**Kick-off: SFP+ direct attach copper cable**

Data-centre customers join servers to switches within one rack. They want a ready-made 1 m cable with an SFP+ plug at each end, cheaper and cooler than two optical modules. We plan 200,000 cables a year at a factory cost of 8 dollars or less.

**Fixed interfaces**
- Cage (SFF-8432): inside 14 x 8.95 mm. Plug body 13.55 x 8.55 mm, 47.5 mm from stop face to nose. The last 10.4 mm is open underneath, at least 11.9 mm wide.
- Behind the stop face, the plug's housing may be 14 mm wide and reach 2.1 mm above and 1.4 mm below the body.
- The cage's sprung tongue has a hole for a catch under the body: 0.40 to 0.75 mm proud, its holding face 2.45 to 2.65 mm from the stop face.
- Host connector (SFF-8431): a 20-pad card edge, 9.2 x 1.0 mm, underside 2.25 mm above the body's, 3.2 mm inside the nose.

**Use**
- Swapped live by one hand, in a straight line, without tools, with neighbours plugged in on both sides.
- Apart from the cable, nothing stands more than 65 mm behind the stop face, even during removal.
- A handle pull of 12 N or less frees the plug, even with 20 N pushing it outward. The handle survives 50 N.
- Insertion takes 18 N at most, extraction 12.5 N.
- A latched plug holds 90 N on the cable.
- The plug is bonded electrically to all four cage walls, with 4 to 9 N on each.
- 10 Gb/s over 100 ± 10 ohm; no more than 0.1 W a plug; 0 to 70 °C.
- The cable may be bent to a 25 mm radius behind the plug.

**Us**
We are cable assemblers with a small tool room. Our moulds open in a straight line, without moving side cores. Plugs are assembled by hand, so a part put in backwards must show at once.

**Design reasoning**

**What the brief really loads**

The plug meets three separate forces. A tug of 90 N on the cable must reach the cage without passing through a solder joint. A pull of 50 N on the handle must end on a solid stop, not on the latch. And with 20 N pushing the plug outward, the catch is jammed against the tongue just when the user wants it free.

The power limit settles the circuit. A laser or an amplifier at each end would use power and money that a 1 m run doesn't need. The cable is therefore passive: two foil-wrapped 100 ohm pairs of 32 AWG under one braid. The only electronics are a small memory and a few passive parts on each board, not in the model yet.

**Two shells that close over everything**

A one-piece tube would suit the cage, but the latch, the board and the cable would have to be threaded in from its end. I split the body at z = 4.4 mm above its underside instead. Nearly everything is then laid into the bottom shell from above, which suits hand assembly.

The top shell forms the whole nose. Behind the stop face its head drops between two cheeks of the bottom shell, in a block 14 mm wide and 10 mm long, from 1 mm below the body to 1.25 mm above it.

The cost aim decides the shells' process. Milled aluminium would mean cutting deep pockets in 800,000 shells a year. Zinc die casting gives the ribs, seats and guides in one shot. It asks for about 1 degree of draft, no undercuts and walls near 0.9 mm. Nickel plating gives a conducting surface. Only the tapped holes and two shallow dimples in the cheeks are cut afterwards.

**A catch that lifts straight up**

A rocking catch on a cross pin would need a side hole in a casting, which our tools can't core. I choose a zinc latch that slides up and down between ribs of the bottom shell. Its tooth passes through a window in the floor and stands 0.65 mm proud. At its root the tooth has about 4.3 mm² in shear, so 90 N gives 90 / 4.3 = 21 MPa.

Two springs of 0.15 mm wire press the latch down with 0.9 N together. The tooth lies 0.49 mm off the latch's middle. A reversed latch therefore stands on the floor with its top at 7.85 mm, under a roof at 7.65 mm, and the shells won't shut.

**Freeing it from behind the neighbours**

A swinging bail at the block would need a finger between plugs, where the housing already fills 14 mm. A flexible tab puts the grip in the open instead. It ends 54 mm behind the stop face, or 57 mm when pulled.

The tab draws a sliding frame, the release, back by 3 mm. The first 0.5 mm is idle, so that the latch can seat fully. Then two 22 degree ramps lift the latch by 2.5 x tan 22° = 1.01 mm, and the tooth ends 0.36 mm inside the body. Ramps of 15 degrees would lift 0.67 mm, only 0.02 mm more than the tooth needs. Ramps of 30 degrees would lift 1.44 mm and drive the latch into the roof.

At full travel the release's bar meets two benches in the rear block, and further pull draws the whole plug. The release is glass-filled polyamide, moulded in a straight pull. A spring of 0.3 mm wire sends it home with 1.8 N, rising to 3.2 N at full pull.

The tab is TPU moulded over the release's tail. It bonds there and is keyed through two slots. Its two arms pass either side of the cable. At 50 N each carries 25 N on about 2.6 mm², or 10 MPa.

**Keeping the cable's pull off the solder**

The braid is crimped between a copper sleeve and the barrel of a brass ferrule. The barrel's section is 2.9 mm², so 90 N gives 31 MPa. The ferrule's hexagon, 4.6 mm across flats, sits in V saddles in both shells. The release's groove opens the middle of the lower saddle, so the hexagon's rear shoulder bears mostly on the top shell: 90 N on about 3.5 mm² is 26 MPa. The screws and the top shell's nose, which sits 0.05 mm ahead of the bottom shell's front edge, pass the pull on to the bottom shell and the latch. The same crimp and clamp bond the braid to the shells.

A TPE boot over the crimp and the jacket spreads the cable's bend. Slots at the sides and at top and bottom in turn let it give in both directions.

**The board and its joints**

The FR-4 board is 28.3 mm long and 1.0 mm thick. It lies on ledges of the bottom shell, under posts of the top shell with 0.05 mm of play. Notches on two pegs fix it lengthwise against the host connector. The pairs are soldered on top, and a block of polyamide hot melt holds them down behind the joints.

**Closing the gap to the cage**

The cage is 0.45 mm wider and 0.40 mm taller than the body. A collar of 0.18 mm stainless spring strip lies in a recess round both shells. It has six fingers on top, four on each side and two below, and measures 14.55 mm across the side fingers against a 14 mm cage. I estimate some 5 N a wall and a stress near 860 MPa, which calls for extra-hard strip. The collar is stamped flat and then bent, and its ends are staked under two studs of the bottom shell.

**Bought parts and order of assembly**

The twinax cable and three M1.6 x 6 countersunk screws per plug are bought.

1. Mould the tabs on the releases, and hang tabs and crimp sleeves on the cable.
2. Strip the cable, fit the ferrules, crimp, and mould the boots.
3. Solder the boards and mould the blocks over the pairs.
4. Fit the return spring, grease the ramps, guides and window with PTFE grease, and lay in the release and then the latch.
5. Draw the cable back through the tab's loop and swing board and ferrule down into the shell.
6. Add the latch springs, close the top shell and drive the screws.
7. Spring the collar on and stake it. Test, label and cap the plug.

**Check against the brief**

- Body, nose length, opening and card edge: met at nominal sizes. The opening is 12.1 mm wide at the underside.
- Housing behind the stop face: met at nominal sizes, 14 mm wide, 1.25 mm above the body and 1 mm below. The width is at its limit, so the block must be narrowed by the casting error.
- Catch height: met, 0.65 mm.
- Catch position: met at nominal sizes. The holding face lies 2.53 mm from the stop face, and the latch can float from 2.48 to 2.62 mm. With the tooth and its window 0.04 mm nearer the nose, the float would end at 2.66 mm, 0.01 mm too far. The place chosen leaves 0.03 mm at each end for the casting error of both pieces, to be measured on the first castings. Zinc castings commonly vary by 0.05 mm or more, so the float must shrink or the holding face be machined.
- Reach behind the stop face: met, 57 mm with the tab pulled, which leaves 8 mm for its stretch.
- Swap by one hand, in a straight line, without tools: served by the layout, but open until the freeing pull is settled.
- Freeing pull: to be tested. Unloaded and greased it is about 3.4 N: 2.7 N from the return spring and 0.7 N from the ramps. With 20 N pushing outward I estimate 11 N at a friction of 0.15, but 20 N at 0.21. Dry and so loaded, the catch locks until the plug is pushed in. So the 12 N isn't assured. Before tools are ordered, the guides or ramps must change until the catch frees within it at the worst friction.
- Handle at 50 N: to be tested; 10 MPa in the arms.
- Insertion and extraction force: to be tested.
- Cable pull of 90 N: to be tested; the metal sections worked out above carry 31 MPa at most.
- Collar force: to be tested. A plug pushed hard against one wall may stress the fingers to about 1,330 MPa, which is the collar's weak spot. This must be checked against the strip's yield strength, and the fingers lengthened if it is too much.
- Live swapping, 10 Gb/s and 100 ± 10 ohm: to be tested.
- Power: met, 0.015 W a plug (0.03 W for both ends).
- 0 to 70 °C and the 25 mm bend: to be tested.
- Backwards parts: met for the latch, which stops the shells closing. For the other parts it isn't shown: each must be tried reversed, and keyed if it fits.
- Straight-opening moulds: met.
- Cost: not costed; the sum against 8 dollars must be done before tools are ordered. The passive circuit and the cast shells serve it.

design.py (build123d, millimetres) builds the pieces and their assembly, and ends with product, the parts list, where each made piece names the folder of its shop programs. Its other words: bodies: what moves as one, the first standing still; joins: how the copies of a body hold; joints: a tree, each at 0 in the pose drawn; holds_by: the pair that keeps a setting, or hand, or load; loose: taken away before the rest moves; flexible: thin and springy; stops: copies that meet at the end of a range; followers: pushed along until they touch; springs: their two ends; cables: drawn only; order: each copy with the way it comes from, and how far; show: about six seconds of the product at work; set: formed after fitting; yearly: how many are made in a year; spec: the ratings, loads, sizes and flows of such a product; tools: tool points with their payload.

FILE: design.py
"""SFP+ passive direct attach cable: two like plugs on one twinax cable."""
import math

from build123d import *


# A plug is drawn along x with its nose toward -x; x = 0 is its stop face and z = 0 the underside of its body.
BODY_W, BODY_H, NOSE_X = 13.55, 8.55, -47.5  # SFP module, SFF-8432
OPENING_X, OPENING_W = -37.1, 12.1  # SFF-8432 opening for the host connector
TOOTH_X, TOOTH_L, TOOTH_W, TOOTH_H = -2.51, 2.6, 2.65, 0.65
CARD_X, CARD_Z, CARD_W, CARD_T, CARD_LEAD = -44.3, 2.25, 9.2, 1.0, 0.3  # SFF-8431 card edge
CARD_TOP = CARD_Z + CARD_T

# Shells: the top shell's head lies between the cheeks of the bottom shell's rear block
DRAFT, EDGE_R, CHAMFER, FIT, PLAY, SLIDE = 1, 0.4, 0.25, 0.05, 0.1, 0.2
SEAM_Z, RECESS = 4.4, 0.25  # the collar lies in the recess
BLOCK_L, BLOCK_W, BLOCK_LOW, BLOCK_TOP, CHEEK = 10, 14, -1, 9.8, 1.3
DIMPLE_X, DIMPLE_Z, DIMPLE_D = 8.5, 7.8, 1
SLOPE_X, NOSE_TOP = -41, 7.2
CHIN_L, NOSE_LOW = 3, 0.8  # lead-in under the nose
WALL, FLOOR_Z, ROOF_Z, NOSE_ROOF_Z, BLOCK_ROOF_Z = 0.9, 0.9, 7.65, 6.3, 8.9
ROOM_W, HEAD_W = BODY_W - 2 * WALL, BLOCK_W - 2 * CHEEK - 3 * PLAY
IN_WALL = ROOM_W / 2 + 2 * PLAY  # ribs run into the side walls as far as this
PAD_W = 6  # land for the cage's tongue
LEDGE_XS, LEDGE_L, LEDGE_Y, NOTCH_D = (-34.5, -18), 3.6, 4.9, 2  # board seats; the front ones have pegs for its notches
BENCH_X, BENCH_Z = 3.3, SEAM_Z - PLAY  # the rear screws draw the head down on the ferrule, across the slit over the benches
SCREW_D, SCREW_PITCH, SCREW_L, SCREW_HEAD, SCREW_CONE = 1.6, 0.35, 6, 3, 3.6  # ISO 7046 M1.6x6
SCREW_HOLE, COUNTERBORE, TAP_DRILL = 1.85, 3.4, SCREW_D - SCREW_PITCH
SCREW_X, BOSS_D, BOSS_Z, SEAT_D, CLAMP_X, CLAMP_Y = -33, 3.4, 1.6, 4.4, 6.4, 3.95
# x, y, and z of the head's face and of the tapped hole's mouth
SCREWS = [(SCREW_X, 0, PLAY, BOSS_Z), *[(CLAMP_X, y, SEAM_Z + 2 * SCREW_D - SCREW_L, SEAM_Z) for y in (-CLAMP_Y, CLAMP_Y)]]
TAP_RUN, DRILL_RUN = 0.55, 1.1  # beyond a screw's tip

# Latch and release: the tab draws two ramps under the latch, which lift its tooth into the shell.
# Ramps, guides and the tooth's window are greased with PTFE grease at assembly.
STROKE, RAMP_GAP, RAMP_ANGLE = 3, 0.5, 22  # the gap lets the latch seat fully at rest
RAMP_SLOPE = math.tan(math.radians(RAMP_ANGLE))
LIFT = (STROKE - RAMP_GAP) * RAMP_SLOPE
LATCH_X, LATCH_L, TOOTH_ANGLE = -4.3, 4, 70  # the tooth is off centre, so the shells won't shut on a reversed latch
LATCH_W, LATCH_WEB_Z, LATCH_TOP, LATCH_GAP = 11.4, 3.9, 6.3, 3.6  # fully lifted, it clears the roof's round corners
FOLLOWER_X, FOLLOWER_Z, GUIDE_T = -3.7, 2.45, 1
SPRING_D, SPRING_WIRE, SPRING_FREE, SPRING_COILS = 1.6, 0.15, 6.1, 7  # 0.9 N together at rest, 1.3 N lifted
SPRING_Y, SPRING_Z, POCKET_D, SPIGOT_D, SPIGOT_TIP, SPIGOT_L = 3.85, 3.7, 1.85, 1.1, 0.3, 1
SPRING_L = ROOF_Z - SPRING_Z
RELEASE_X, RELEASE_W, FORK_W, RAIL_Z, RAMP_TOP, RAMP_LAND = -15.7, 7.2, 4, 2.2, 3.8, 1
FRONT_RAIL_Z = 2.9  # the pairs cross the rails ahead of the ramps
BAR_X0, BAR_X1 = LATCH_X + LATCH_L / 2 + SLIDE, BENCH_X - STROKE  # its bar stops on the benches
STEM_W, STEM_LOW, KEEL_X, FIN_W = 2.9, -0.2, 0.9, 1.2  # its keel stops on the groove's end
GROOVE_W, GROOVE_Z = STEM_W + SLIDE + FIT, STEM_LOW - 3 * FIT
TAIL_X, TAIL_W, TAIL_T, KEY_X, KEY_Y, KEY_L, KEY_W = 14.3, 8, 1.3, 12.8, 1.8, 1.3, 2  # slots that key the tab
RETURN_D, RETURN_WIRE, RETURN_FREE, RETURN_COILS = 3, 0.3, 10.8, 8  # 1.8 N at rest, 3.2 N pulled
RETURN_X, RETURN_L, RETURN_Z, ARBOR_D, ARBOR_L = -14.3, 6.8, 2.5, 2.2, 3.4

# Pull tab
ROOT_X, ROOT_W, ROOT_LOW, FLARE_X0, FLARE_X1 = 11.3, 9.6, -0.8, 12.5, 21
TAB_W, TAB_R, ARM_W, ARM_T, ARM_R = 13.2, 2.5, 1.8, 1.5, 12
RISE_X0, RISE_X1, GRIP_Z = 19.5, 30.5, 11
LOOP_X, LOOP_W, LOOP_R, GRIP_X, TAB_END = 15.2, 7, 1.5, 41, 54
THUMB_H, THUMB_BEVEL, GROOVES, GROOVE_PITCH, GROOVE_DEPTH = 1.3, 25, 10, 1.2, 0.25

# EMI collar, of extra-hard strip: 4 to 7.5 N a side in the cage
COLLAR_X, COLLAR_T, COLLAR_R = -9.5, 0.18, 0.75
WAIST_W, END_Y = BODY_W - 2 * RECESS, PAD_W / 2 + PLAY
BAND_Y, BAND_LOW, BAND_TOP = (WAIST_W + COLLAR_T) / 2, RECESS - COLLAR_T / 2, BODY_H - RECESS + COLLAR_T / 2
CORNER_CUT = (COLLAR_R + COLLAR_T / 2) * (2 - math.pi / 2)  # what a round corner saves on a square one
KNEE_X, CREST_X, TIP_X = -4.9, -0.85, -0.5
SIDE_KNEE_X = -4  # the side fingers are fewer and narrower, and rise later so that they press as hard
CREST_H, TIP_H, FINGER_R = 0.57, 0.56, 1.1  # 14.55 over the fingers, SFF-8432
TOP_FINGERS, TOP_PITCH, SIDE_FINGERS, SIDE_PITCH, TIP_SLOT = 6, 1.95, 4, 1.7, 0.65
FINGER_X, ROOT_SLOT = -5.2, 0.25  # the slots run out fine where the fingers lie on the shell
UNDER_FINGER_Y, UNDER_PITCH = 4.45, 2.85
STUD_X, STUD_Y, STUD_D, STUD_HEAD = -7.4, 4.5, 1.4, 1.9  # a stud is staked over each end of the band

# Cable, boot and board
CABLE_D, CABLE_Z, CABLE_END = 3.4, 5.6, TAB_END + 2
BOOT_D, BOOT_END_D, BOOT_END = 7, 6.2, 38
RELIEF_Z = 2.7  # a flat under the boot keeps it off the tab's root
SLOT_X, SLOT_PITCH, SLOTS, SLOT_W, SLOT_WEB, SLOT_FLOOR_D = 16.5, 3, 6, 1.2, 3.6, 4.8
FERRULE_X, FERRULE_L, FERRULE_AF, NECK_D, CORE_D = 4.2, 4.4, 4.6, 3.9, 2.8
JACKET_X, SLEEVE_X, SLEEVE_L, SLEEVE_AF, BRAID_D = 15.8, 10.8, 4.5, 4.4, 3.75
CORNER = FERRULE_AF / math.sqrt(3)  # from the ferrule's axis to the corners of its hexagon
BOARD_W, SHOULDER_X, BOARD_END, BOARD_GAP, BEVEL, BEVEL_ANGLE = 11.2, -36.8, -16, 0.3, 0.4, 30
BOARD_HOLE, PARTS_X0, PARTS_X1, PARTS_W, PARTS_H = BOSS_D + SLIDE, -31, -18.5, 9.2, 1.5  # the room that its parts take on both faces
PAIR_W, PAIR_H, PAIR_Y, PAIR_END, SPREAD_XS = 1.3, 0.75, 2.9, -23, (-7, -15)
WIRE_D, WIRE_PITCH, WIRE_LEAD, WIRE_LAND, WIRE_END, DRAIN_Y = 0.2, 0.6, 0.3, -24.3, -25.5, 1.1  # 32 AWG
FORMER_X, FORMER_L, FORMER_W, FORMER_H = -19.5, 4, 8.8, 1.8

# Label and dust cap
LABEL_X, LABEL_L, LABEL_W, LABEL_T, LABEL_R, LABEL_SUNK = -24.7, 24, 11.6, 0.1, 0.6, 0.15
CAP_X, CAP_WALL, CAP_R, CAP_END_R, CAP_LIP, CAP_TAPER = -32.5, 1, 2.2, 1.8, 0.3, 0.45
CAP_GRIP, CAP_OFF = 0.15, 20

# In the product both plugs lie along y, noses toward -y.
PLUGS = [Location((x, y, -BLOCK_LOW), (0, 0, 90)) for x, y in ((0, 0), (33.5, 28.5))]


def prism(x0, x1, width, z0, z1, ys=(0,), r=0, mode=Mode.ADD):
    """Adds or cuts a box at each y that narrows by the draft from z0 to z1; r rounds all edges but those at z0."""
    with BuildPart() as box:
        with BuildSketch(Plane((0, 0, z0), x_dir=(1, 0, 0), z_dir=(0, 0, z1 - z0))):
            with Locations(*[((x0 + x1) / 2, y) for y in ys]):
                Rectangle(x1 - x0, width)
        extrude(amount=abs(z1 - z0), taper=DRAFT)
        if r:
            fillet(box.edges().filter_by(lambda e: abs(e.center().Z - z0) > 0.01), r)
    add(box.part, mode=mode)


def side_ribs(x, length, inner, outer, z0, z1):
    """A rib on each side, from y = inner to outer."""
    prism(x - length / 2, x + length / 2, outer - inner, z0, z1, ys=(-(inner + outer) / 2, (inner + outer) / 2))


def peg(x, y, d, z0, z1, mode=Mode.ADD):
    """Adds or cuts a round that narrows by the draft from z0 to z1."""
    with Locations(Plane((x, y, z0), z_dir=(0, 0, z1 - z0))):
        depth = abs(z1 - z0)
        Cone(d / 2, d / 2 - lean(depth), depth, align=(Align.CENTER, Align.CENTER, Align.MIN), mode=mode)


def across(points):
    """Cuts a side outline (x, z) right across the piece."""
    with BuildSketch(Plane.XZ) as side:
        Polygon(*points, align=None)
    extrude(side.sketch, BLOCK_W, both=True, mode=Mode.SUBTRACT)


def along(d, x0, x1, mode=Mode.ADD):
    """Adds or cuts a round on the cable's axis."""
    with Locations(((x0 + x1) / 2, 0, CABLE_Z)):
        Cylinder(d / 2, x1 - x0, rotation=(0, 90, 0), mode=mode)


def drill(at, way, d, depth):
    """Cuts a hole with a 118 degree point."""
    point = d / 2 / math.tan(math.radians(59))
    with Locations(Plane(at, z_dir=way)):
        Cylinder(d / 2, depth, align=(Align.CENTER, Align.CENTER, Align.MIN), mode=Mode.SUBTRACT)
    with Locations(Plane(at, z_dir=way).offset(depth)):
        Cone(d / 2, 0, point, align=(Align.CENTER, Align.CENTER, Align.MIN), mode=Mode.SUBTRACT)


def lean(height):
    """How far a drafted face leans over a height."""
    return height * math.tan(math.radians(DRAFT))


def both_sides(half):
    """An outline from its half on the +y side."""
    return [(x, -y) for x, y in half] + half[::-1]


def long_edges(part, z):
    return part.edges().filter_by(Axis.X).filter_by_position(Axis.Z, z - 0.01, z + 0.01)


def bottom_openings(mode=Mode.SUBTRACT):
    """The notch under the board, the channel between the cheeks, the release's groove and the tooth's window."""
    prism(OPENING_X - 1, OPENING_X + 2, ROOM_W, SEAM_Z, CARD_Z - BOARD_GAP, mode=mode)
    prism(-1, 3 * BLOCK_L, BLOCK_W - 2 * CHEEK, BLOCK_TOP, FLOOR_Z, r=EDGE_R, mode=mode)
    prism(KEEL_X, 3 * BLOCK_L, GROOVE_W, FLOOR_Z, GROOVE_Z, mode=mode)
    prism(TOOTH_X - TOOTH_L - PLAY, TOOTH_X + FIT, TOOTH_W + 2 * SLIDE, FLOOR_Z, 0, mode=mode)


def top_openings(mode=Mode.SUBTRACT):
    """The room for the host connector, and the arch over the pairs and the ferrule's neck."""
    prism(NOSE_X - 1, OPENING_X, OPENING_W, 0, NOSE_ROOF_Z, r=EDGE_R, mode=mode)
    prism(NOSE_X - 1, OPENING_X + 1, OPENING_W, 0, SEAM_Z, mode=mode)
    prism(-2, BLOCK_L + 1, NECK_D + SLIDE, SEAM_Z, CABLE_Z, mode=mode)
    along(NECK_D + PLAY, -1.5, BLOCK_L + 0.5, mode)


def saddle(z0, z1):
    """Cuts the V in which a shell grips the ferrule's hexagon; its ends take the cable's pull and push."""
    with BuildPart() as seat:
        prism(FERRULE_X - PLAY, FERRULE_X + FERRULE_L + PLAY, FERRULE_AF + SLIDE, z0, z1)
        with BuildSketch(Plane.YZ):
            with Locations((0, CABLE_Z)):
                Polygon((FERRULE_AF, 0), (0, CORNER), (-FERRULE_AF, 0), (0, -CORNER), align=None)
        extrude(amount=BLOCK_L, mode=Mode.INTERSECT)
    add(seat.part, mode=Mode.SUBTRACT)


def make_bottom_shell(drilled=True, staked=True):
    with BuildPart() as shell:
        prism(OPENING_X, COLLAR_X - PLAY, BODY_W, SEAM_Z, 0)
        prism(COLLAR_X - 1, 1, WAIST_W, SEAM_Z, RECESS)
        fillet(long_edges(shell, 0), EDGE_R)
        fillet(long_edges(shell, RECESS).filter_by(lambda e: e.center().X > COLLAR_X), COLLAR_R)
        prism(FINGER_X + PLAY, 1, WAIST_W, SEAM_Z, RECESS)  # its square corners stop the collar's band
        prism(COLLAR_X - 1, 1, PAD_W, FLOOR_Z, 0)
        with BuildPart() as block:
            prism(-lean(BLOCK_TOP - SEAM_Z), BLOCK_L, BLOCK_W, BLOCK_TOP, BLOCK_LOW)
            across([(0, SEAM_Z), (lean(BLOCK_TOP - SEAM_Z), BLOCK_TOP), (-1, BLOCK_TOP), (-1, SEAM_Z)])
            fillet(block.edges().filter_by(lambda e: e.center().X > 1 and (abs(e.center().Y) > 1 or e.center().Z < 0)), EDGE_R)
        prism(OPENING_X + WALL, 0, ROOM_W, SEAM_Z, FLOOR_Z, r=EDGE_R, mode=Mode.SUBTRACT)
        bottom_openings()
        # Board ledges, pegs for its notches and cheeks for its rear edges
        for x in LEDGE_XS:
            side_ribs(x, LEDGE_L, LEDGE_Y, IN_WALL, FLOOR_Z, CARD_Z)
        for side in (-1, 1):
            peg(LEDGE_XS[0], side * BOARD_W / 2, NOTCH_D - FIT, FLOOR_Z, CARD_TOP - PLAY)
        side_ribs(LEDGE_XS[1], LEDGE_L / 2, BOARD_W / 2 + FIT, IN_WALL, CARD_Z, CARD_TOP - PLAY)
        # Latch guides, which lean as the latch does and rise to its top, and the return spring's post
        for side in (-1, 1):
            for outer, top in ((IN_WALL, SEAM_Z), (LATCH_W / 2, LATCH_TOP)):
                side_ribs(LATCH_X + side * (LATCH_L + GUIDE_T) / 2, GUIDE_T, RELEASE_W / 2 + SLIDE, outer, FLOOR_Z, top)
        prism(RETURN_X + RETURN_L, RETURN_X + RETURN_L + GUIDE_T, FORK_W - 3 * SLIDE, FLOOR_Z, LATCH_WEB_Z, r=CHAMFER)
        # Benches on both sides of the release's stem, with the ferrule's saddle
        side_ribs((BENCH_X + BLOCK_L - SLIDE) / 2, BLOCK_L - SLIDE - BENCH_X, GROOVE_W / 2, IN_WALL, FLOOR_Z, BENCH_Z)
        saddle(BENCH_Z, FLOOR_Z)
        along(NECK_D + PLAY, FERRULE_X + 1, BLOCK_L + 1, Mode.SUBTRACT)
        # Screw seats, countersunk to the full cone of the heads
        peg(SCREW_X, 0, SEAT_D, FLOOR_Z, BOSS_Z)
        for x, y, head, mouth in SCREWS:
            peg(x, y, SCREW_HOLE, head, mouth, Mode.SUBTRACT)
            start, radius = (head + (SCREW_CONE - COUNTERBORE) / 2, COUNTERBORE / 2) if y else (0, SCREW_CONE / 2 + head)
            with Locations((x, y, start)):
                Cone(radius, 0, radius, align=(Align.CENTER, Align.CENTER, Align.MIN), mode=Mode.SUBTRACT)
            if y:
                peg(x, y, COUNTERBORE + 2 * lean(start - BLOCK_LOW), BLOCK_LOW, start, Mode.SUBTRACT)
        # Studs for the collar, spread flush with the underside
        rim = RECESS - COLLAR_T
        for y in (-STUD_Y, STUD_Y):
            peg(STUD_X, y, STUD_D, RECESS, rim if staked else rim * (1 - (STUD_HEAD / STUD_D) ** 2))
            if staked:
                peg(STUD_X, y, STUD_HEAD, rim, 0)
        if drilled:
            for side in (-1, 1):
                drill((DIMPLE_X, side * BLOCK_W / 2, DIMPLE_Z), (0, -side, 0), DIMPLE_D, SLIDE)
    return shell.part


def make_top_shell(drilled=True):
    with BuildPart() as shell:
        prism(NOSE_X, COLLAR_X - PLAY, BODY_W, SEAM_Z, BODY_H)
        prism(NOSE_X, OPENING_X - PLAY / 2, BODY_W, SEAM_Z, 0)
        across([(SLOPE_X, BODY_H), (NOSE_X, NOSE_TOP), (NOSE_X, BODY_H)])
        across([(NOSE_X + CHIN_L, 0), (NOSE_X, 0), (NOSE_X, NOSE_LOW)])
        chamfer(shell.edges().filter_by(lambda e: e.center().Z > NOSE_TOP and abs(e.center().Y) > ROOM_W / 2), CHAMFER)
        prism(COLLAR_X - 1, -PLAY / 2, WAIST_W, SEAM_Z, BODY_H - RECESS)
        fillet(long_edges(shell, BODY_H - RECESS), COLLAR_R)
        prism(FINGER_X + PLAY, -PLAY / 2, WAIST_W, SEAM_Z, BODY_H - RECESS)  # its square corners stop the collar's band
        prism(-1, 1, HEAD_W, SEAM_Z, BODY_H - RECESS)
        with BuildPart() as head:
            prism(-PLAY, BLOCK_L - PLAY, HEAD_W, SEAM_Z, BLOCK_TOP)
            chamfer(long_edges(head, BLOCK_TOP), CHAMFER)
        # Rooms for the host connector, the board, the pairs and the ferrule
        top_openings()
        prism(OPENING_X + PLAY, OPENING_X + PLAY + WALL, ROOM_W - PLAY, SEAM_Z, CARD_TOP + BOARD_GAP)
        prism(OPENING_X + PLAY + WALL, -1, ROOM_W, SEAM_Z, ROOF_Z, r=EDGE_R, mode=Mode.SUBTRACT)
        prism(WALL, BENCH_X - SLIDE, HEAD_W - 2 * WALL, SEAM_Z, BLOCK_ROOF_Z, r=EDGE_R, mode=Mode.SUBTRACT)
        saddle(SEAM_Z, BLOCK_TOP)
        # Posts over the board, spring spigots and the screw boss
        for x in LEDGE_XS:
            side_ribs(x, LEDGE_L, LEDGE_Y, (ROOM_W - PLAY) / 2, ROOF_Z, CARD_TOP + FIT)
            side_ribs(x, LEDGE_L - 3 * PLAY, LEDGE_Y + 3 * PLAY, IN_WALL, ROOF_Z, SEAM_Z)
        with Locations(*[(LATCH_X, y, ROOF_Z - SPIGOT_L / 2) for y in (-SPRING_Y, SPRING_Y)]):
            Cone(SPIGOT_TIP / 2, SPIGOT_D / 2, SPIGOT_L)
        peg(SCREW_X, 0, BOSS_D, ROOF_Z, BOSS_Z)
        chamfer(shell.edges().filter_by(GeomType.CIRCLE).filter_by_position(Axis.Z, BOSS_Z - FIT, BOSS_Z + FIT), SLIDE)
        with BuildSketch(Plane.XY.offset(BODY_H)):
            with Locations((LABEL_X, 0)):
                RectangleRounded(LABEL_L + 2 * PLAY, LABEL_W + 2 * PLAY, LABEL_R + PLAY)
        extrude(amount=-LABEL_SUNK, mode=Mode.SUBTRACT)
        for x, y, head, mouth in SCREWS if drilled else ():
            grip = head + SCREW_L - mouth
            drill((x, y, mouth), (0, 0, 1), TAP_DRILL, grip + DRILL_RUN)
            with Locations((x, y, mouth)):
                Cylinder(SCREW_D / 2, grip + TAP_RUN, align=(Align.CENTER, Align.CENTER, Align.MIN), mode=Mode.SUBTRACT)
    return shell.part


def make_latch():
    x0, x1, middle = LATCH_X - LATCH_L / 2, LATCH_X + LATCH_L / 2, TOOTH_X - TOOTH_L / 2
    with BuildPart() as latch:
        prism(x0, x1, LATCH_W, LATCH_TOP, FOLLOWER_Z)
        across([(FOLLOWER_X, FOLLOWER_Z), (x0, FOLLOWER_Z + (FOLLOWER_X - x0) * RAMP_SLOPE), (x0, FOLLOWER_Z)])
        prism(x0, x1, FORK_W - SLIDE, LATCH_TOP, FLOOR_Z)
        prism(x0 - 1, x1 + 1, LATCH_GAP, LATCH_TOP, LATCH_WEB_Z, r=EDGE_R, mode=Mode.SUBTRACT)
        prism(TOOTH_X - TOOTH_L, TOOTH_X, TOOTH_W, FLOOR_Z, 0)
        with BuildSketch():
            with Locations((middle, 0)):
                Trapezoid(TOOTH_W - 2 * lean(FLOOR_Z), TOOTH_L - 2 * lean(FLOOR_Z), TOOTH_ANGLE, rotation=90)
        extrude(amount=-TOOTH_H)
        across([(TOOTH_X - TOOTH_L, 0), (middle, -TOOTH_H), (TOOTH_X - TOOTH_L, -TOOTH_H)])
        for side in (-1, 1):
            peg(LATCH_X, side * SPRING_Y, POCKET_D, LATCH_TOP, SPRING_Z, Mode.SUBTRACT)
    return latch.part


def make_spring(d=SPRING_D, wire=SPRING_WIRE, length=SPRING_L):
    with BuildPart() as spring:
        with BuildSketch():
            Circle(d / 2)
            Circle(d / 2 - wire, mode=Mode.SUBTRACT)
        extrude(amount=length)
    return spring.part


def make_return_spring():
    return make_spring(RETURN_D, RETURN_WIRE, RETURN_L)

def make_release():
    foot, crest = [FOLLOWER_X - RAMP_GAP - (z - FOLLOWER_Z) / RAMP_SLOPE for z in (RAIL_Z, RAMP_TOP)]
    with BuildPart() as release:
        # A frame round the latch, with a ramp on each rail; its front bar carries the return spring on an arbor
        prism(RELEASE_X, BAR_X1, RELEASE_W, FLOOR_Z, RAMP_TOP)
        across([(crest, RAMP_TOP), (foot, RAIL_Z), (BAR_X1, RAIL_Z), (BAR_X1, RAMP_TOP)])
        across([(RELEASE_X, RAMP_TOP), (RELEASE_X, FRONT_RAIL_Z), (crest - 2 * RAMP_LAND, FRONT_RAIL_Z), (crest - RAMP_LAND, RAMP_TOP)])
        prism(RELEASE_X, RETURN_X + 1, RETURN_D, FLOOR_Z, RAMP_TOP)
        prism(RETURN_X, BAR_X0, FORK_W + PLAY, RAMP_TOP, FLOOR_Z - 1, mode=Mode.SUBTRACT)
        with Locations(Plane((RETURN_X - PLAY, 0, RETURN_Z), z_dir=(1, 0, 0))):
            Cone(ARBOR_D / 2, ARBOR_D / 2 - SLIDE, ARBOR_L, align=(Align.CENTER, Align.CENTER, Align.MIN))
        # The stem runs between the benches, its fin under the ferrule
        prism(BAR_X0 + 1, ROOT_X - EDGE_R, STEM_W, FLOOR_Z, RAIL_Z)
        prism(BAR_X0 + 1, BLOCK_L - STROKE - SLIDE, FIN_W, FLOOR_Z, CABLE_Z - CORNER - SLIDE)
        prism(KEEL_X, ROOT_X - EDGE_R, STEM_W, FLOOR_Z, STEM_LOW)
        # The tail, which the tab is moulded round, behind a flange
        for end, z in ((ROOT_X - EDGE_R, RAIL_Z), (TAIL_X, STEM_LOW), (TAIL_X, STEM_LOW + TAIL_T)):
            prism(BLOCK_L, end, TAIL_W, FLOOR_Z, z)
        with BuildSketch(Plane.XY.offset(STEM_LOW)):
            with Locations((KEY_X, -KEY_Y), (KEY_X, KEY_Y)):
                SlotOverall(KEY_W, KEY_L, rotation=90)
        extrude(amount=TAIL_T, mode=Mode.SUBTRACT)
    return release.part


def tab_line():
    """The middle of the pull tab's arch (x, z)."""
    return FilletPolyline((ROOT_X, FLOOR_Z), (RISE_X0, FLOOR_Z), (RISE_X1, GRIP_Z), (TAB_END, GRIP_Z), radius=ARM_R)


def make_pull_tab():
    line, release = tab_line(), make_release()
    top, middle = GRIP_Z + ARM_T / 2, (GRIP_X + TAB_END) / 2
    with BuildPart() as tab:
        with BuildSketch(Plane.XZ):
            trace(line, ARM_T)
        extrude(amount=TAB_W, both=True)
        with BuildSketch() as plan:
            Polygon(*both_sides([(ROOT_X, ROOT_W / 2), (FLARE_X0, ROOT_W / 2), (FLARE_X1, TAB_W / 2), (TAB_END, TAB_W / 2)]), align=None)
            fillet(plan.vertices().group_by(Axis.X)[-1], TAB_R)
            fillet(plan.vertices().filter_by_position(Axis.X, FLARE_X0, FLARE_X1), ARM_R / 2)
            with BuildSketch(mode=Mode.SUBTRACT) as loop:
                Polygon(*both_sides([(LOOP_X, LOOP_W / 2), (FLARE_X1, TAB_W / 2 - ARM_W), (GRIP_X, TAB_W / 2 - ARM_W)]), align=None)
                fillet(loop.vertices(), LOOP_R)
        extrude(amount=2 * GRIP_Z, mode=Mode.INTERSECT)
        flanks = tab.faces().filter_by(lambda f: abs(f.normal_at().Z) < 0.01 and f.center().X > ROOT_X + PLAY)
        fillet([e for e in flanks.edges() if abs(e.tangent_at().Z) < 0.9], EDGE_R)
        # The root is thicker round the release's tail
        with BuildSketch(Plane.XZ):
            Polygon((ROOT_X, ROOT_LOW), (LOOP_X - EDGE_R, ROOT_LOW), (LOOP_X, FLOOR_Z), (ROOT_X, FLOOR_Z), align=None)
        extrude(amount=ROOT_W / 2, both=True)
        # Thumb pad: arched, bevelled at the sides and ribbed
        with BuildPart():
            with BuildSketch(Plane.XZ):
                with BuildLine():
                    crown = ThreePointArc((GRIP_X + EDGE_R, top), (middle, top + THUMB_H), (TAB_END - EDGE_R, top))
                    Line(crown @ 1, crown @ 0)
                make_face()
            extrude(amount=TAB_W / 2, both=True)
            with BuildSketch(Plane.XY.offset(top)):
                with Locations((middle, 0)):
                    RectangleRounded(TAB_END - GRIP_X - 2 * EDGE_R, TAB_W - 2 * EDGE_R, TAB_R - EDGE_R)
            extrude(amount=2 * THUMB_H, mode=Mode.INTERSECT)
            with BuildSketch(Plane.YZ.offset(GRIP_X)):
                with Locations((0, top)):
                    Trapezoid(TAB_W - 2 * EDGE_R, THUMB_H + PLAY, THUMB_BEVEL, align=(Align.CENTER, Align.MIN))
            extrude(amount=TAB_END - GRIP_X, mode=Mode.INTERSECT)
            with BuildSketch(Plane.YZ.offset(middle)):
                with Locations((0, top + THUMB_H)), GridLocations(GROOVE_PITCH, 0, GROOVES, 1):
                    RegularPolygon(GROOVE_DEPTH, 4)
            revolve(axis=Axis((middle, 0, crown.arc_center.Y), (0, 1, 0)), mode=Mode.SUBTRACT)
        add(release, mode=Mode.SUBTRACT)
    return tab.part


def band_line():
    """The middle of the collar's band (y, z), from one end under the body round to the other."""
    half = [(END_Y, BAND_LOW), (BAND_Y, BAND_LOW), (BAND_Y, BAND_TOP)]
    return FilletPolyline(*[(-y, z) for y, z in half], *half[::-1], radius=COLLAR_R + COLLAR_T / 2)


def finger_line(knee):
    """The middle of a finger (x, height over the band), from the band's front edge to its tip."""
    return FilletPolyline((COLLAR_X, 0), (knee, 0), (CREST_X, CREST_H), (TIP_X, TIP_H), radius=FINGER_R + COLLAR_T / 2)


def finger_rows():
    """Each row of fingers: its distance round the band from the middle of its top, and its count, pitch and knee."""
    side = BAND_Y + BAND_TOP - BODY_H / 2 - CORNER_CUT
    under = 2 * BAND_Y + BAND_TOP - BAND_LOW - UNDER_FINGER_Y - 2 * CORNER_CUT
    beside, below = (SIDE_FINGERS, SIDE_PITCH, SIDE_KNEE_X), (1, UNDER_PITCH, KNEE_X)
    return [(-under, *below), (-side, *beside), (0, TOP_FINGERS, TOP_PITCH, KNEE_X), (side, *beside), (under, *below)]


def finger_places():
    """Each finger's distance round the band, its pitch and its knee."""
    return [(middle + (i - (count - 1) / 2) * pitch, pitch, knee) for middle, count, pitch, knee in finger_rows() for i in range(count)]


def finger_outline(pitch):
    """A finger in plan (x, distance from its middle): it narrows toward the tip."""
    return both_sides([(FINGER_X, (pitch - ROOT_SLOT) / 2), (TIP_X + FIT, (pitch - TIP_SLOT) / 2)])


def make_collar():
    band, fingers = band_line(), [(distance, pitch, finger_line(knee)) for distance, pitch, knee in finger_places()]
    with BuildPart() as collar:
        with BuildSketch(Plane.YZ.offset(COLLAR_X)):
            trace(band, COLLAR_T)
        extrude(amount=FINGER_X - COLLAR_X)
        for distance, pitch, finger in fingers:
            at, way = band @ (0.5 + distance / band.length), band % (0.5 + distance / band.length)
            side = Plane((0, at.X, at.Y), x_dir=(1, 0, 0), z_dir=(0, -way.X, -way.Y))
            with BuildPart():
                with BuildSketch(side):
                    trace(finger, COLLAR_T)
                extrude(amount=pitch / 2, both=True)
                with BuildSketch(Plane(side.origin, x_dir=side.x_dir, z_dir=side.y_dir)):
                    Polygon(*finger_outline(pitch), align=None)
                extrude(amount=1, both=True, mode=Mode.INTERSECT)
        with Locations((STUD_X, -STUD_Y, 0), (STUD_X, STUD_Y, 0)):
            Cylinder((STUD_D + PLAY) / 2, 1, mode=Mode.SUBTRACT)
    return collar.part


def make_ferrule():
    """Its hexagon is clamped between the shells; its barrel, as thick as the jacket, lies under the braid."""
    with BuildPart() as ferrule:
        with BuildSketch(Plane.YZ.offset(FERRULE_X)):
            with Locations((0, CABLE_Z)):
                RegularPolygon(CORNER, 6, rotation=90)
        extrude(amount=FERRULE_L)
        along(NECK_D, FERRULE_X, SLEEVE_X)
        along(CABLE_D, SLEEVE_X, SLEEVE_X + SLEEVE_L)
        along(CORE_D, 0, JACKET_X, Mode.SUBTRACT)
    return ferrule.part


def make_cable_end():
    """The stripped end of the cable as far as the tab's grip: jacket, braid, taped core, two pairs, conductors and drains.

    The braid is drawn as squeezed between ferrule and sleeve, where it takes the cable's pull and is grounded."""
    z = CARD_TOP + PAIR_H / 2
    with BuildPart() as end:
        y = (PAIR_W + PLAY) / 2
        with BuildLine():
            FilletPolyline((SLEEVE_X, y, CABLE_Z), (SPREAD_XS[0], y, CABLE_Z), (SPREAD_XS[1], PAIR_Y, z), (PAIR_END, PAIR_Y, z), radius=5)
        with BuildSketch(Plane.YZ.offset(SLEEVE_X)):
            with Locations((y, CABLE_Z)):
                SlotOverall(PAIR_W, PAIR_H)
        sweep()
        # Two bared cores, and the drain, which leaves the foil at the pair's outer flank
        low = CARD_TOP + WIRE_D / 2
        cores = [[(PAIR_END, y, z), (PAIR_END - WIRE_LEAD, y, z), (WIRE_LAND, y, low), (WIRE_END, y, low)] for y in (PAIR_Y - WIRE_PITCH / 2, PAIR_Y + WIRE_PITCH / 2)]
        drain = [(PAIR_END + WIRE_LEAD, PAIR_Y + (PAIR_W - WIRE_D) / 2, z), (PAIR_END - 2 * WIRE_LEAD, PAIR_Y + DRAIN_Y, low), (WIRE_END, PAIR_Y + DRAIN_Y, low)]
        for points in (*cores, drain):
            with BuildLine():
                wire = FilletPolyline(*points, radius=WIRE_LEAD)
            with BuildSketch(Plane(wire @ 0, z_dir=wire % 0)):
                Circle(WIRE_D / 2)
            sweep()
        mirror(about=Plane.XZ)
        along(BRAID_D, SLEEVE_X, JACKET_X)
        along(CABLE_D, SLEEVE_X, SLEEVE_X + SLEEVE_L, Mode.SUBTRACT)
        along(CORE_D, FERRULE_X, JACKET_X)
        along(CABLE_D, JACKET_X, CABLE_END)
    return end.part


def make_sleeve():
    with BuildPart() as sleeve:
        with BuildSketch(Plane.YZ.offset(SLEEVE_X)):
            with Locations((0, CABLE_Z)):
                RegularPolygon(SLEEVE_AF / 2, 6, major_radius=False)
                Circle(BRAID_D / 2, mode=Mode.SUBTRACT)
        extrude(amount=SLEEVE_L)
    return sleeve.part


def make_boot():
    inside = make_ferrule(), make_sleeve(), make_cable_end()
    with BuildPart() as boot:
        with Locations(Plane((BLOCK_L, 0, CABLE_Z), z_dir=(1, 0, 0))):
            Cone(BOOT_D / 2, BOOT_END_D / 2, BOOT_END - BLOCK_L, align=(Align.CENTER, Align.CENTER, Align.MIN))
        fillet(boot.edges().sort_by(Axis.X)[-1], 0.5)
        across([(BLOCK_L, RELIEF_Z), (LOOP_X + STROKE, RELIEF_Z), (LOOP_X + STROKE + 1, RELIEF_Z - 1), (BLOCK_L, RELIEF_Z - 1)])
        # Slots at the sides and at top and bottom in turn
        for i in range(SLOTS):
            x = SLOT_X + i * SLOT_PITCH
            with BuildSketch(Plane.YZ.offset(x)):
                with Locations((0, CABLE_Z)), PolarLocations(SLOT_WEB / 2, 2, start_angle=90 * (i % 2)):
                    Rectangle(BOOT_D / 2, BOOT_D, align=(Align.MIN, Align.CENTER))
                with Locations((0, CABLE_Z)):
                    Circle(SLOT_FLOOR_D / 2, mode=Mode.SUBTRACT)
            extrude(amount=SLOT_W / 2, both=True, mode=Mode.SUBTRACT)
        add(inside, mode=Mode.SUBTRACT)
    return boot.part


def board_outline():
    with BuildSketch() as outline:
        Polygon(*both_sides([(CARD_X, CARD_W / 2), (SHOULDER_X, CARD_W / 2), (SHOULDER_X, BOARD_W / 2), (BOARD_END, BOARD_W / 2)]), align=None)
        fillet(outline.vertices().filter_by(lambda v: v.X > CARD_X), 0.5)
        chamfer(outline.vertices().group_by(Axis.X)[0], CARD_LEAD)
        with Locations((SCREW_X, 0)):
            Circle(BOARD_HOLE / 2, mode=Mode.SUBTRACT)
        with Locations((LEDGE_XS[0], -BOARD_W / 2), (LEDGE_XS[0], BOARD_W / 2)):
            Circle(NOTCH_D / 2, mode=Mode.SUBTRACT)
    return outline.sketch


def make_board():
    outline, drop = board_outline(), BEVEL * math.tan(math.radians(BEVEL_ANGLE))
    with BuildPart() as board:
        extrude(outline, CARD_T)
        across([(CARD_X, 0), (CARD_X + BEVEL, 0), (CARD_X, drop)])
        across([(CARD_X, CARD_T), (CARD_X, CARD_T - drop), (CARD_X + BEVEL, CARD_T)])
    return board.part


def make_former():
    cable = make_cable_end()
    with BuildPart() as former:
        prism(FORMER_X - FORMER_L / 2, FORMER_X + FORMER_L / 2, FORMER_W, CARD_TOP, CARD_TOP + FORMER_H, r=EDGE_R)
        add(cable, mode=Mode.SUBTRACT)
    return former.part


def make_label():
    with BuildPart() as label:
        with BuildSketch():
            RectangleRounded(LABEL_L, LABEL_W, LABEL_R)
        extrude(amount=LABEL_T)
    return label.part


def cap_form(wall, radius, mode=Mode.ADD):
    """Adds or cuts the nose's shape grown by a wall: easy at the mouth, tight where the nose's slope begins."""
    rows = [(CAP_X, BODY_W + PLAY, 0, BODY_H + PLAY / 2), (SLOPE_X, BODY_W - 2 * CAP_GRIP, CAP_GRIP, BODY_H - CAP_GRIP),
            (NOSE_X - wall, BODY_W - CAP_TAPER, CAP_TAPER, NOSE_TOP)]
    sections = []
    for x, width, low, high in rows:
        with BuildSketch(Plane.YZ.offset(x)) as section:
            with Locations((0, (low + high) / 2)):
                RectangleRounded(width + 2 * wall, high - low + 2 * wall, radius)
        sections.append(section.sketch)
    return loft(sections, ruled=True, mode=mode)


def make_cap():
    with BuildPart() as cap:
        cap_form(CAP_WALL, CAP_R)
        fillet(cap.edges().group_by(Axis.X)[0], CAP_END_R)
        fillet(cap.edges().group_by(Axis.X)[-1], CAP_LIP)
        cap_form(0, 0.5, Mode.SUBTRACT)
    return cap.part


def make_screw():
    with BuildPart() as screw:
        with BuildSketch(Plane.XZ):
            r, head, cone = SCREW_D / 2, SCREW_HEAD / 2, SCREW_CONE / 2
            Polygon((0, 0), (0, -SCREW_L), (r - 0.15, -SCREW_L), (r, 0.15 - SCREW_L), (r, r - cone), (head, head - cone), (head, 0), align=None)
        revolve(axis=Axis.Z)
        with BuildSketch():
            Rectangle(1.6, 0.4)
            Rectangle(0.4, 1.6)
        extrude(amount=-0.6, mode=Mode.SUBTRACT)
    return screw.part


if __name__ == "__main__":
    bottom_shell, top_shell, latch, spring, return_spring = make_bottom_shell(), make_top_shell(), make_latch(), make_spring(), make_return_spring()
    release, pull_tab, collar, label, cap, screw = make_release(), make_pull_tab(), make_collar(), make_label(), make_cap(), make_screw()
    cable_end, ferrule, sleeve, boot, board, former = make_cable_end(), make_ferrule(), make_sleeve(), make_boot(), make_board(), make_former()
    assembly = Compound(children=[
        *[plug * bottom_shell for plug in PLUGS],  # Bottom shell
        *[plug * top_shell for plug in PLUGS],  # Top shell
        *[plug * latch for plug in PLUGS],  # Latch
        *[plug * Location((LATCH_X, y, SPRING_Z)) * spring for plug in PLUGS for y in (-SPRING_Y, SPRING_Y)],  # Latch spring
        *[plug * release for plug in PLUGS],  # Release
        *[plug * Location((RETURN_X, 0, RETURN_Z), (0, 90, 0)) * return_spring for plug in PLUGS],  # Return spring
        *[plug * pull_tab for plug in PLUGS],  # Pull tab
        *[plug * collar for plug in PLUGS],  # EMI collar
        *[plug * cable_end for plug in PLUGS],  # Cable end
        *[plug * ferrule for plug in PLUGS],  # Ferrule
        *[plug * sleeve for plug in PLUGS],  # Crimp sleeve
        *[plug * boot for plug in PLUGS],  # Boot
        *[plug * Location((0, 0, CARD_Z)) * board for plug in PLUGS],  # Paddle board
        *[plug * former for plug in PLUGS],  # Pair former
        *[plug * Location((x, y, head), (180, 0, 0)) * screw for plug in PLUGS for x, y, head, _ in SCREWS],  # Shell screw
        *[plug * Location((LABEL_X, 0, BODY_H - LABEL_SUNK)) * label for plug in PLUGS],  # Label
        *[plug * cap for plug in PLUGS],  # Dust cap
    ])


def spot(n, x, y, z):
    """A point of plug n in the product."""
    return list((PLUGS[n - 1] * Location((x, y, z))).position)


def plug_steps(n):
    up, down, back = {"from": UP, "travel": 20}, {"from": [0, 0, -1], "travel": 10}, {"from": BACK, "travel": 55}
    swing = math.radians(SWING)
    return [
        {"group": f"tab {n}", "steps": [
            {"put": [f"Release-{n}"]},
            {"put": [f"Pull tab-{n}"], **back},
            {"put": [f"Return spring-{n}"], "path": [[0, ARBOR_L, 0], [0, 0, 10]]}]},
        {"group": f"end {n}", "steps": [
            {"put": [f"Ferrule-{n}"]},
            {"put": [f"Cable end-{n}"], "in_place": "threaded"},  # the core through the bore, the braid over the barrel
            {"put": [f"Crimp sleeve-{n}"], **back},
            {"put": [f"Boot-{n}"], **back},
            {"put": [f"Paddle board-{n}"], **down},
            {"put": [f"Pair former-{n}"], **up}]},
        {"put": [f"Bottom shell-{n}"], **up},
        {"put": [f"@tab {n}"], **up},
        {"put": [f"Latch-{n}"], **up},
        # The cable, which already runs through the tab's loop, is drawn back and swung down into the shell.
        {"put": [f"@end {n}"], "turn": {"at": spot(n, GRIP_X, 0, CARD_Z), "axis": [-1, 0, 0], "angle": SWING},
         "from": [0, -math.cos(swing), math.sin(swing)], "travel": 70},
        {"put": [f"Latch spring-{2 * n - 1}", f"Latch spring-{2 * n}"], **up},
        {"put": [f"Top shell-{n}"], **up},
        {"put": [f"Shell screw-{3 * n - k}" for k in (2, 1, 0)], **down},
        {"put": [f"EMI collar-{n}"], "in_place": "opened"},  # sprung open, it shuts round both shells and over the studs
        {"put": [f"Label-{n}"], **up},
        {"put": [f"Dust cap-{n}"], "from": FRONT, "travel": 20}]


ENDS, UP, BACK, FRONT, SWING = (1, 2), [0, 0, 1], [0, 1, 0], [0, -1, 0], 20
TURN_X, TURN_Y, TURN_R = 10, 430, 23
RUN = [([-9, 330, CABLE_Z - BLOCK_LOW], [-0.03, 1, 0]), ([TURN_X - TURN_R, TURN_Y, CABLE_D / 2], BACK), ([TURN_X, TURN_Y + TURN_R, CABLE_D / 2], [1, 0, 0]),
       ([TURN_X + TURN_R, TURN_Y, CABLE_D / 2], FRONT), ([30.5, 270, CABLE_Z - BLOCK_LOW], FRONT)]
product = {
    "name": "SFP+ direct attach copper cable",
    "yearly": 200000,
    "pieces": {
        "Bottom shell": {"folder": "bottom_shell", "material": "zinc", "finish": "nickel", "set": True},
        "Top shell": {"folder": "top_shell", "material": "zinc", "finish": "nickel"},
        "Latch": {"folder": "latch", "material": "zinc", "finish": "nickel"},
        "Latch spring": {"folder": "spring", "material": "stainless steel 304", "finish": "stainless steel"},
        "Release": {"folder": "release", "material": "PA6-GF30", "finish": "#2b2b2b plastic"},
        "Return spring": {"folder": "return_spring", "material": "stainless steel 304", "finish": "stainless steel"},
        "Pull tab": {"folder": "pull_tab", "material": "TPU", "finish": "#2b2b2b plastic"},
        "EMI collar": {"folder": "collar", "material": "stainless spring steel 301", "finish": "nickel", "flexible": True},
        "Cable end": {"bought": "twinax cable 2 pairs 32 AWG 100 ohm, 1 m, stripped end", "finish": "#2b2b2b plastic",
                      "material": "copper"},  # copper cores, drains and braid, insulated by foam, foil and a PVC jacket
        "Ferrule": {"folder": "ferrule", "material": "brass C260", "finish": "nickel"},
        "Crimp sleeve": {"folder": "sleeve", "material": "copper", "finish": "copper", "set": True},
        "Boot": {"folder": "boot", "material": "TPE", "finish": "#2b2b2b plastic"},
        "Paddle board": {"folder": "board", "material": "FR4", "finish": "green plastic"},
        "Pair former": {"folder": "former", "material": "PA6", "finish": "#d9b95c plastic"},  # polyamide hot melt
        "Shell screw": {"bought": "countersunk screw ISO 7046 M1.6x6", "material": "stainless steel 304", "finish": "stainless steel", "grams": 0.1,
                        "threads": [{"male": True, "d": SCREW_D, "pitch": SCREW_PITCH, "from": [0, 0, -1], "to": [0, 0, -SCREW_L]}]},
        "Label": {"folder": "label", "material": "PET", "finish": "white plastic"},
        "Dust cap": {"folder": "cap", "material": "TPU", "finish": "clear #35b5d5 plastic"}},
    "bodies": {"frame": [],
               **{f"tab {n}": [f"Release-{n}", f"Pull tab-{n}"] for n in ENDS},
               **{f"latch {n}": [f"Latch-{n}"] for n in ENDS},
               **{f"cap {n}": [f"Dust cap-{n}"] for n in ENDS}},

    "joins": [join for n in ENDS for join in (
        [f"Pull tab-{n}", f"Release-{n}", "overmould"],
        [f"Boot-{n}", f"Cable end-{n}", "overmould"],
        [f"Boot-{n}", f"Crimp sleeve-{n}", "overmould"],
        [f"Crimp sleeve-{n}", f"Cable end-{n}", "crimp"],
        [f"Ferrule-{n}", f"Cable end-{n}", "crimp"],
        [f"Cable end-{n}", f"Paddle board-{n}", "solder"],
        [f"Pair former-{n}", f"Cable end-{n}", "overmould"],
        [f"Pair former-{n}", f"Paddle board-{n}", "overmould"],
        [f"Bottom shell-{n}", f"EMI collar-{n}", "stake"],
        [f"Label-{n}", f"Top shell-{n}", "glue"])],
    "joints": [joint for n in ENDS for joint in (
        {"name": f"pull {n}", "type": "slide", "on": "frame", "moves": f"tab {n}", "at": spot(n, BAR_X0, 0, FLOOR_Z), "axis": BACK, "range": [0, STROKE]},
        {"name": f"lift {n}", "type": "slide", "on": "frame", "moves": f"latch {n}", "at": spot(n, LATCH_X, 0, FLOOR_Z), "axis": UP, "range": [0, LIFT]},
        {"name": f"uncap {n}", "type": "slide", "on": "frame", "moves": f"cap {n}", "at": spot(n, SLOPE_X, 0, BODY_H / 2), "axis": FRONT, "range": [0, CAP_OFF],
         "loose": True, "holds_by": [f"Dust cap-{n}", f"Top shell-{n}"]})],
    "stops": [{"joint": f"{joint} {n}", "at": at, "between": [f"{piece}-{n}", f"Bottom shell-{n}"]}
              for n in ENDS for joint, at, piece in (("pull", 0, "Release"), ("pull", STROKE, "Release"), ("lift", 0, "Latch"))],
    "followers": [{"joint": f"lift {n}", "between": [f"Latch-{n}", f"Release-{n}"], "toward": -1} for n in ENDS],
    "springs": [spring for n in ENDS for spring in (
        *[{"copy": f"Latch spring-{2 * n - k}", "from": [f"latch {n}", spot(n, LATCH_X, y, SPRING_Z)], "to": ["frame", spot(n, LATCH_X, y, ROOF_Z)]}
          for k, y in ((1, -SPRING_Y), (0, SPRING_Y))],
        {"copy": f"Return spring-{n}", "from": [f"tab {n}", spot(n, RETURN_X, 0, RETURN_Z)], "to": ["frame", spot(n, RETURN_X + RETURN_L, 0, RETURN_Z)]})],
    "cables": [{"d": CABLE_D, "finish": "#2b2b2b plastic", "through": [
        ["frame", spot(1, CABLE_END, 0, CABLE_Z), BACK],
        *[["frame", at, way] for at, way in RUN],
        ["frame", spot(2, CABLE_END, 0, CABLE_Z), FRONT]]}],
    "order": [step for n in ENDS for step in plug_steps(n)],
    "show": [{"move": {"uncap 1": CAP_OFF, "uncap 2": CAP_OFF}, "seconds": 1.5},
             *[{"move": {"pull 1": to, "pull 2": to}, "seconds": 0.75} for to in (STROKE, 0, STROKE, 0)],
             {"move": {"uncap 1": 0, "uncap 2": 0}, "seconds": 1.5}],
    "spec": {"mates": [["Top shell-1", "SFP module"]],
             "swap": {"pull": BACK, "grip": "Pull tab-1", "release": "pull 1", "tools": False},
             "work": [{"drive": "pull 1", "by": "finger", "out": "lift 1", "travel": TOOTH_H + 0.3}],
             "loads": [{"on": "Latch-1", "newtons": 90, "way": FRONT, "at": spot(1, TOOTH_X, 0, -TOOTH_H / 2)},
                       {"on": "Crimp sleeve-1", "newtons": 90, "way": BACK}, {"joint": "pull 1", "newtons": 50}],
             "volts": 3.3, "watts": 0.03},  # both ends together
}
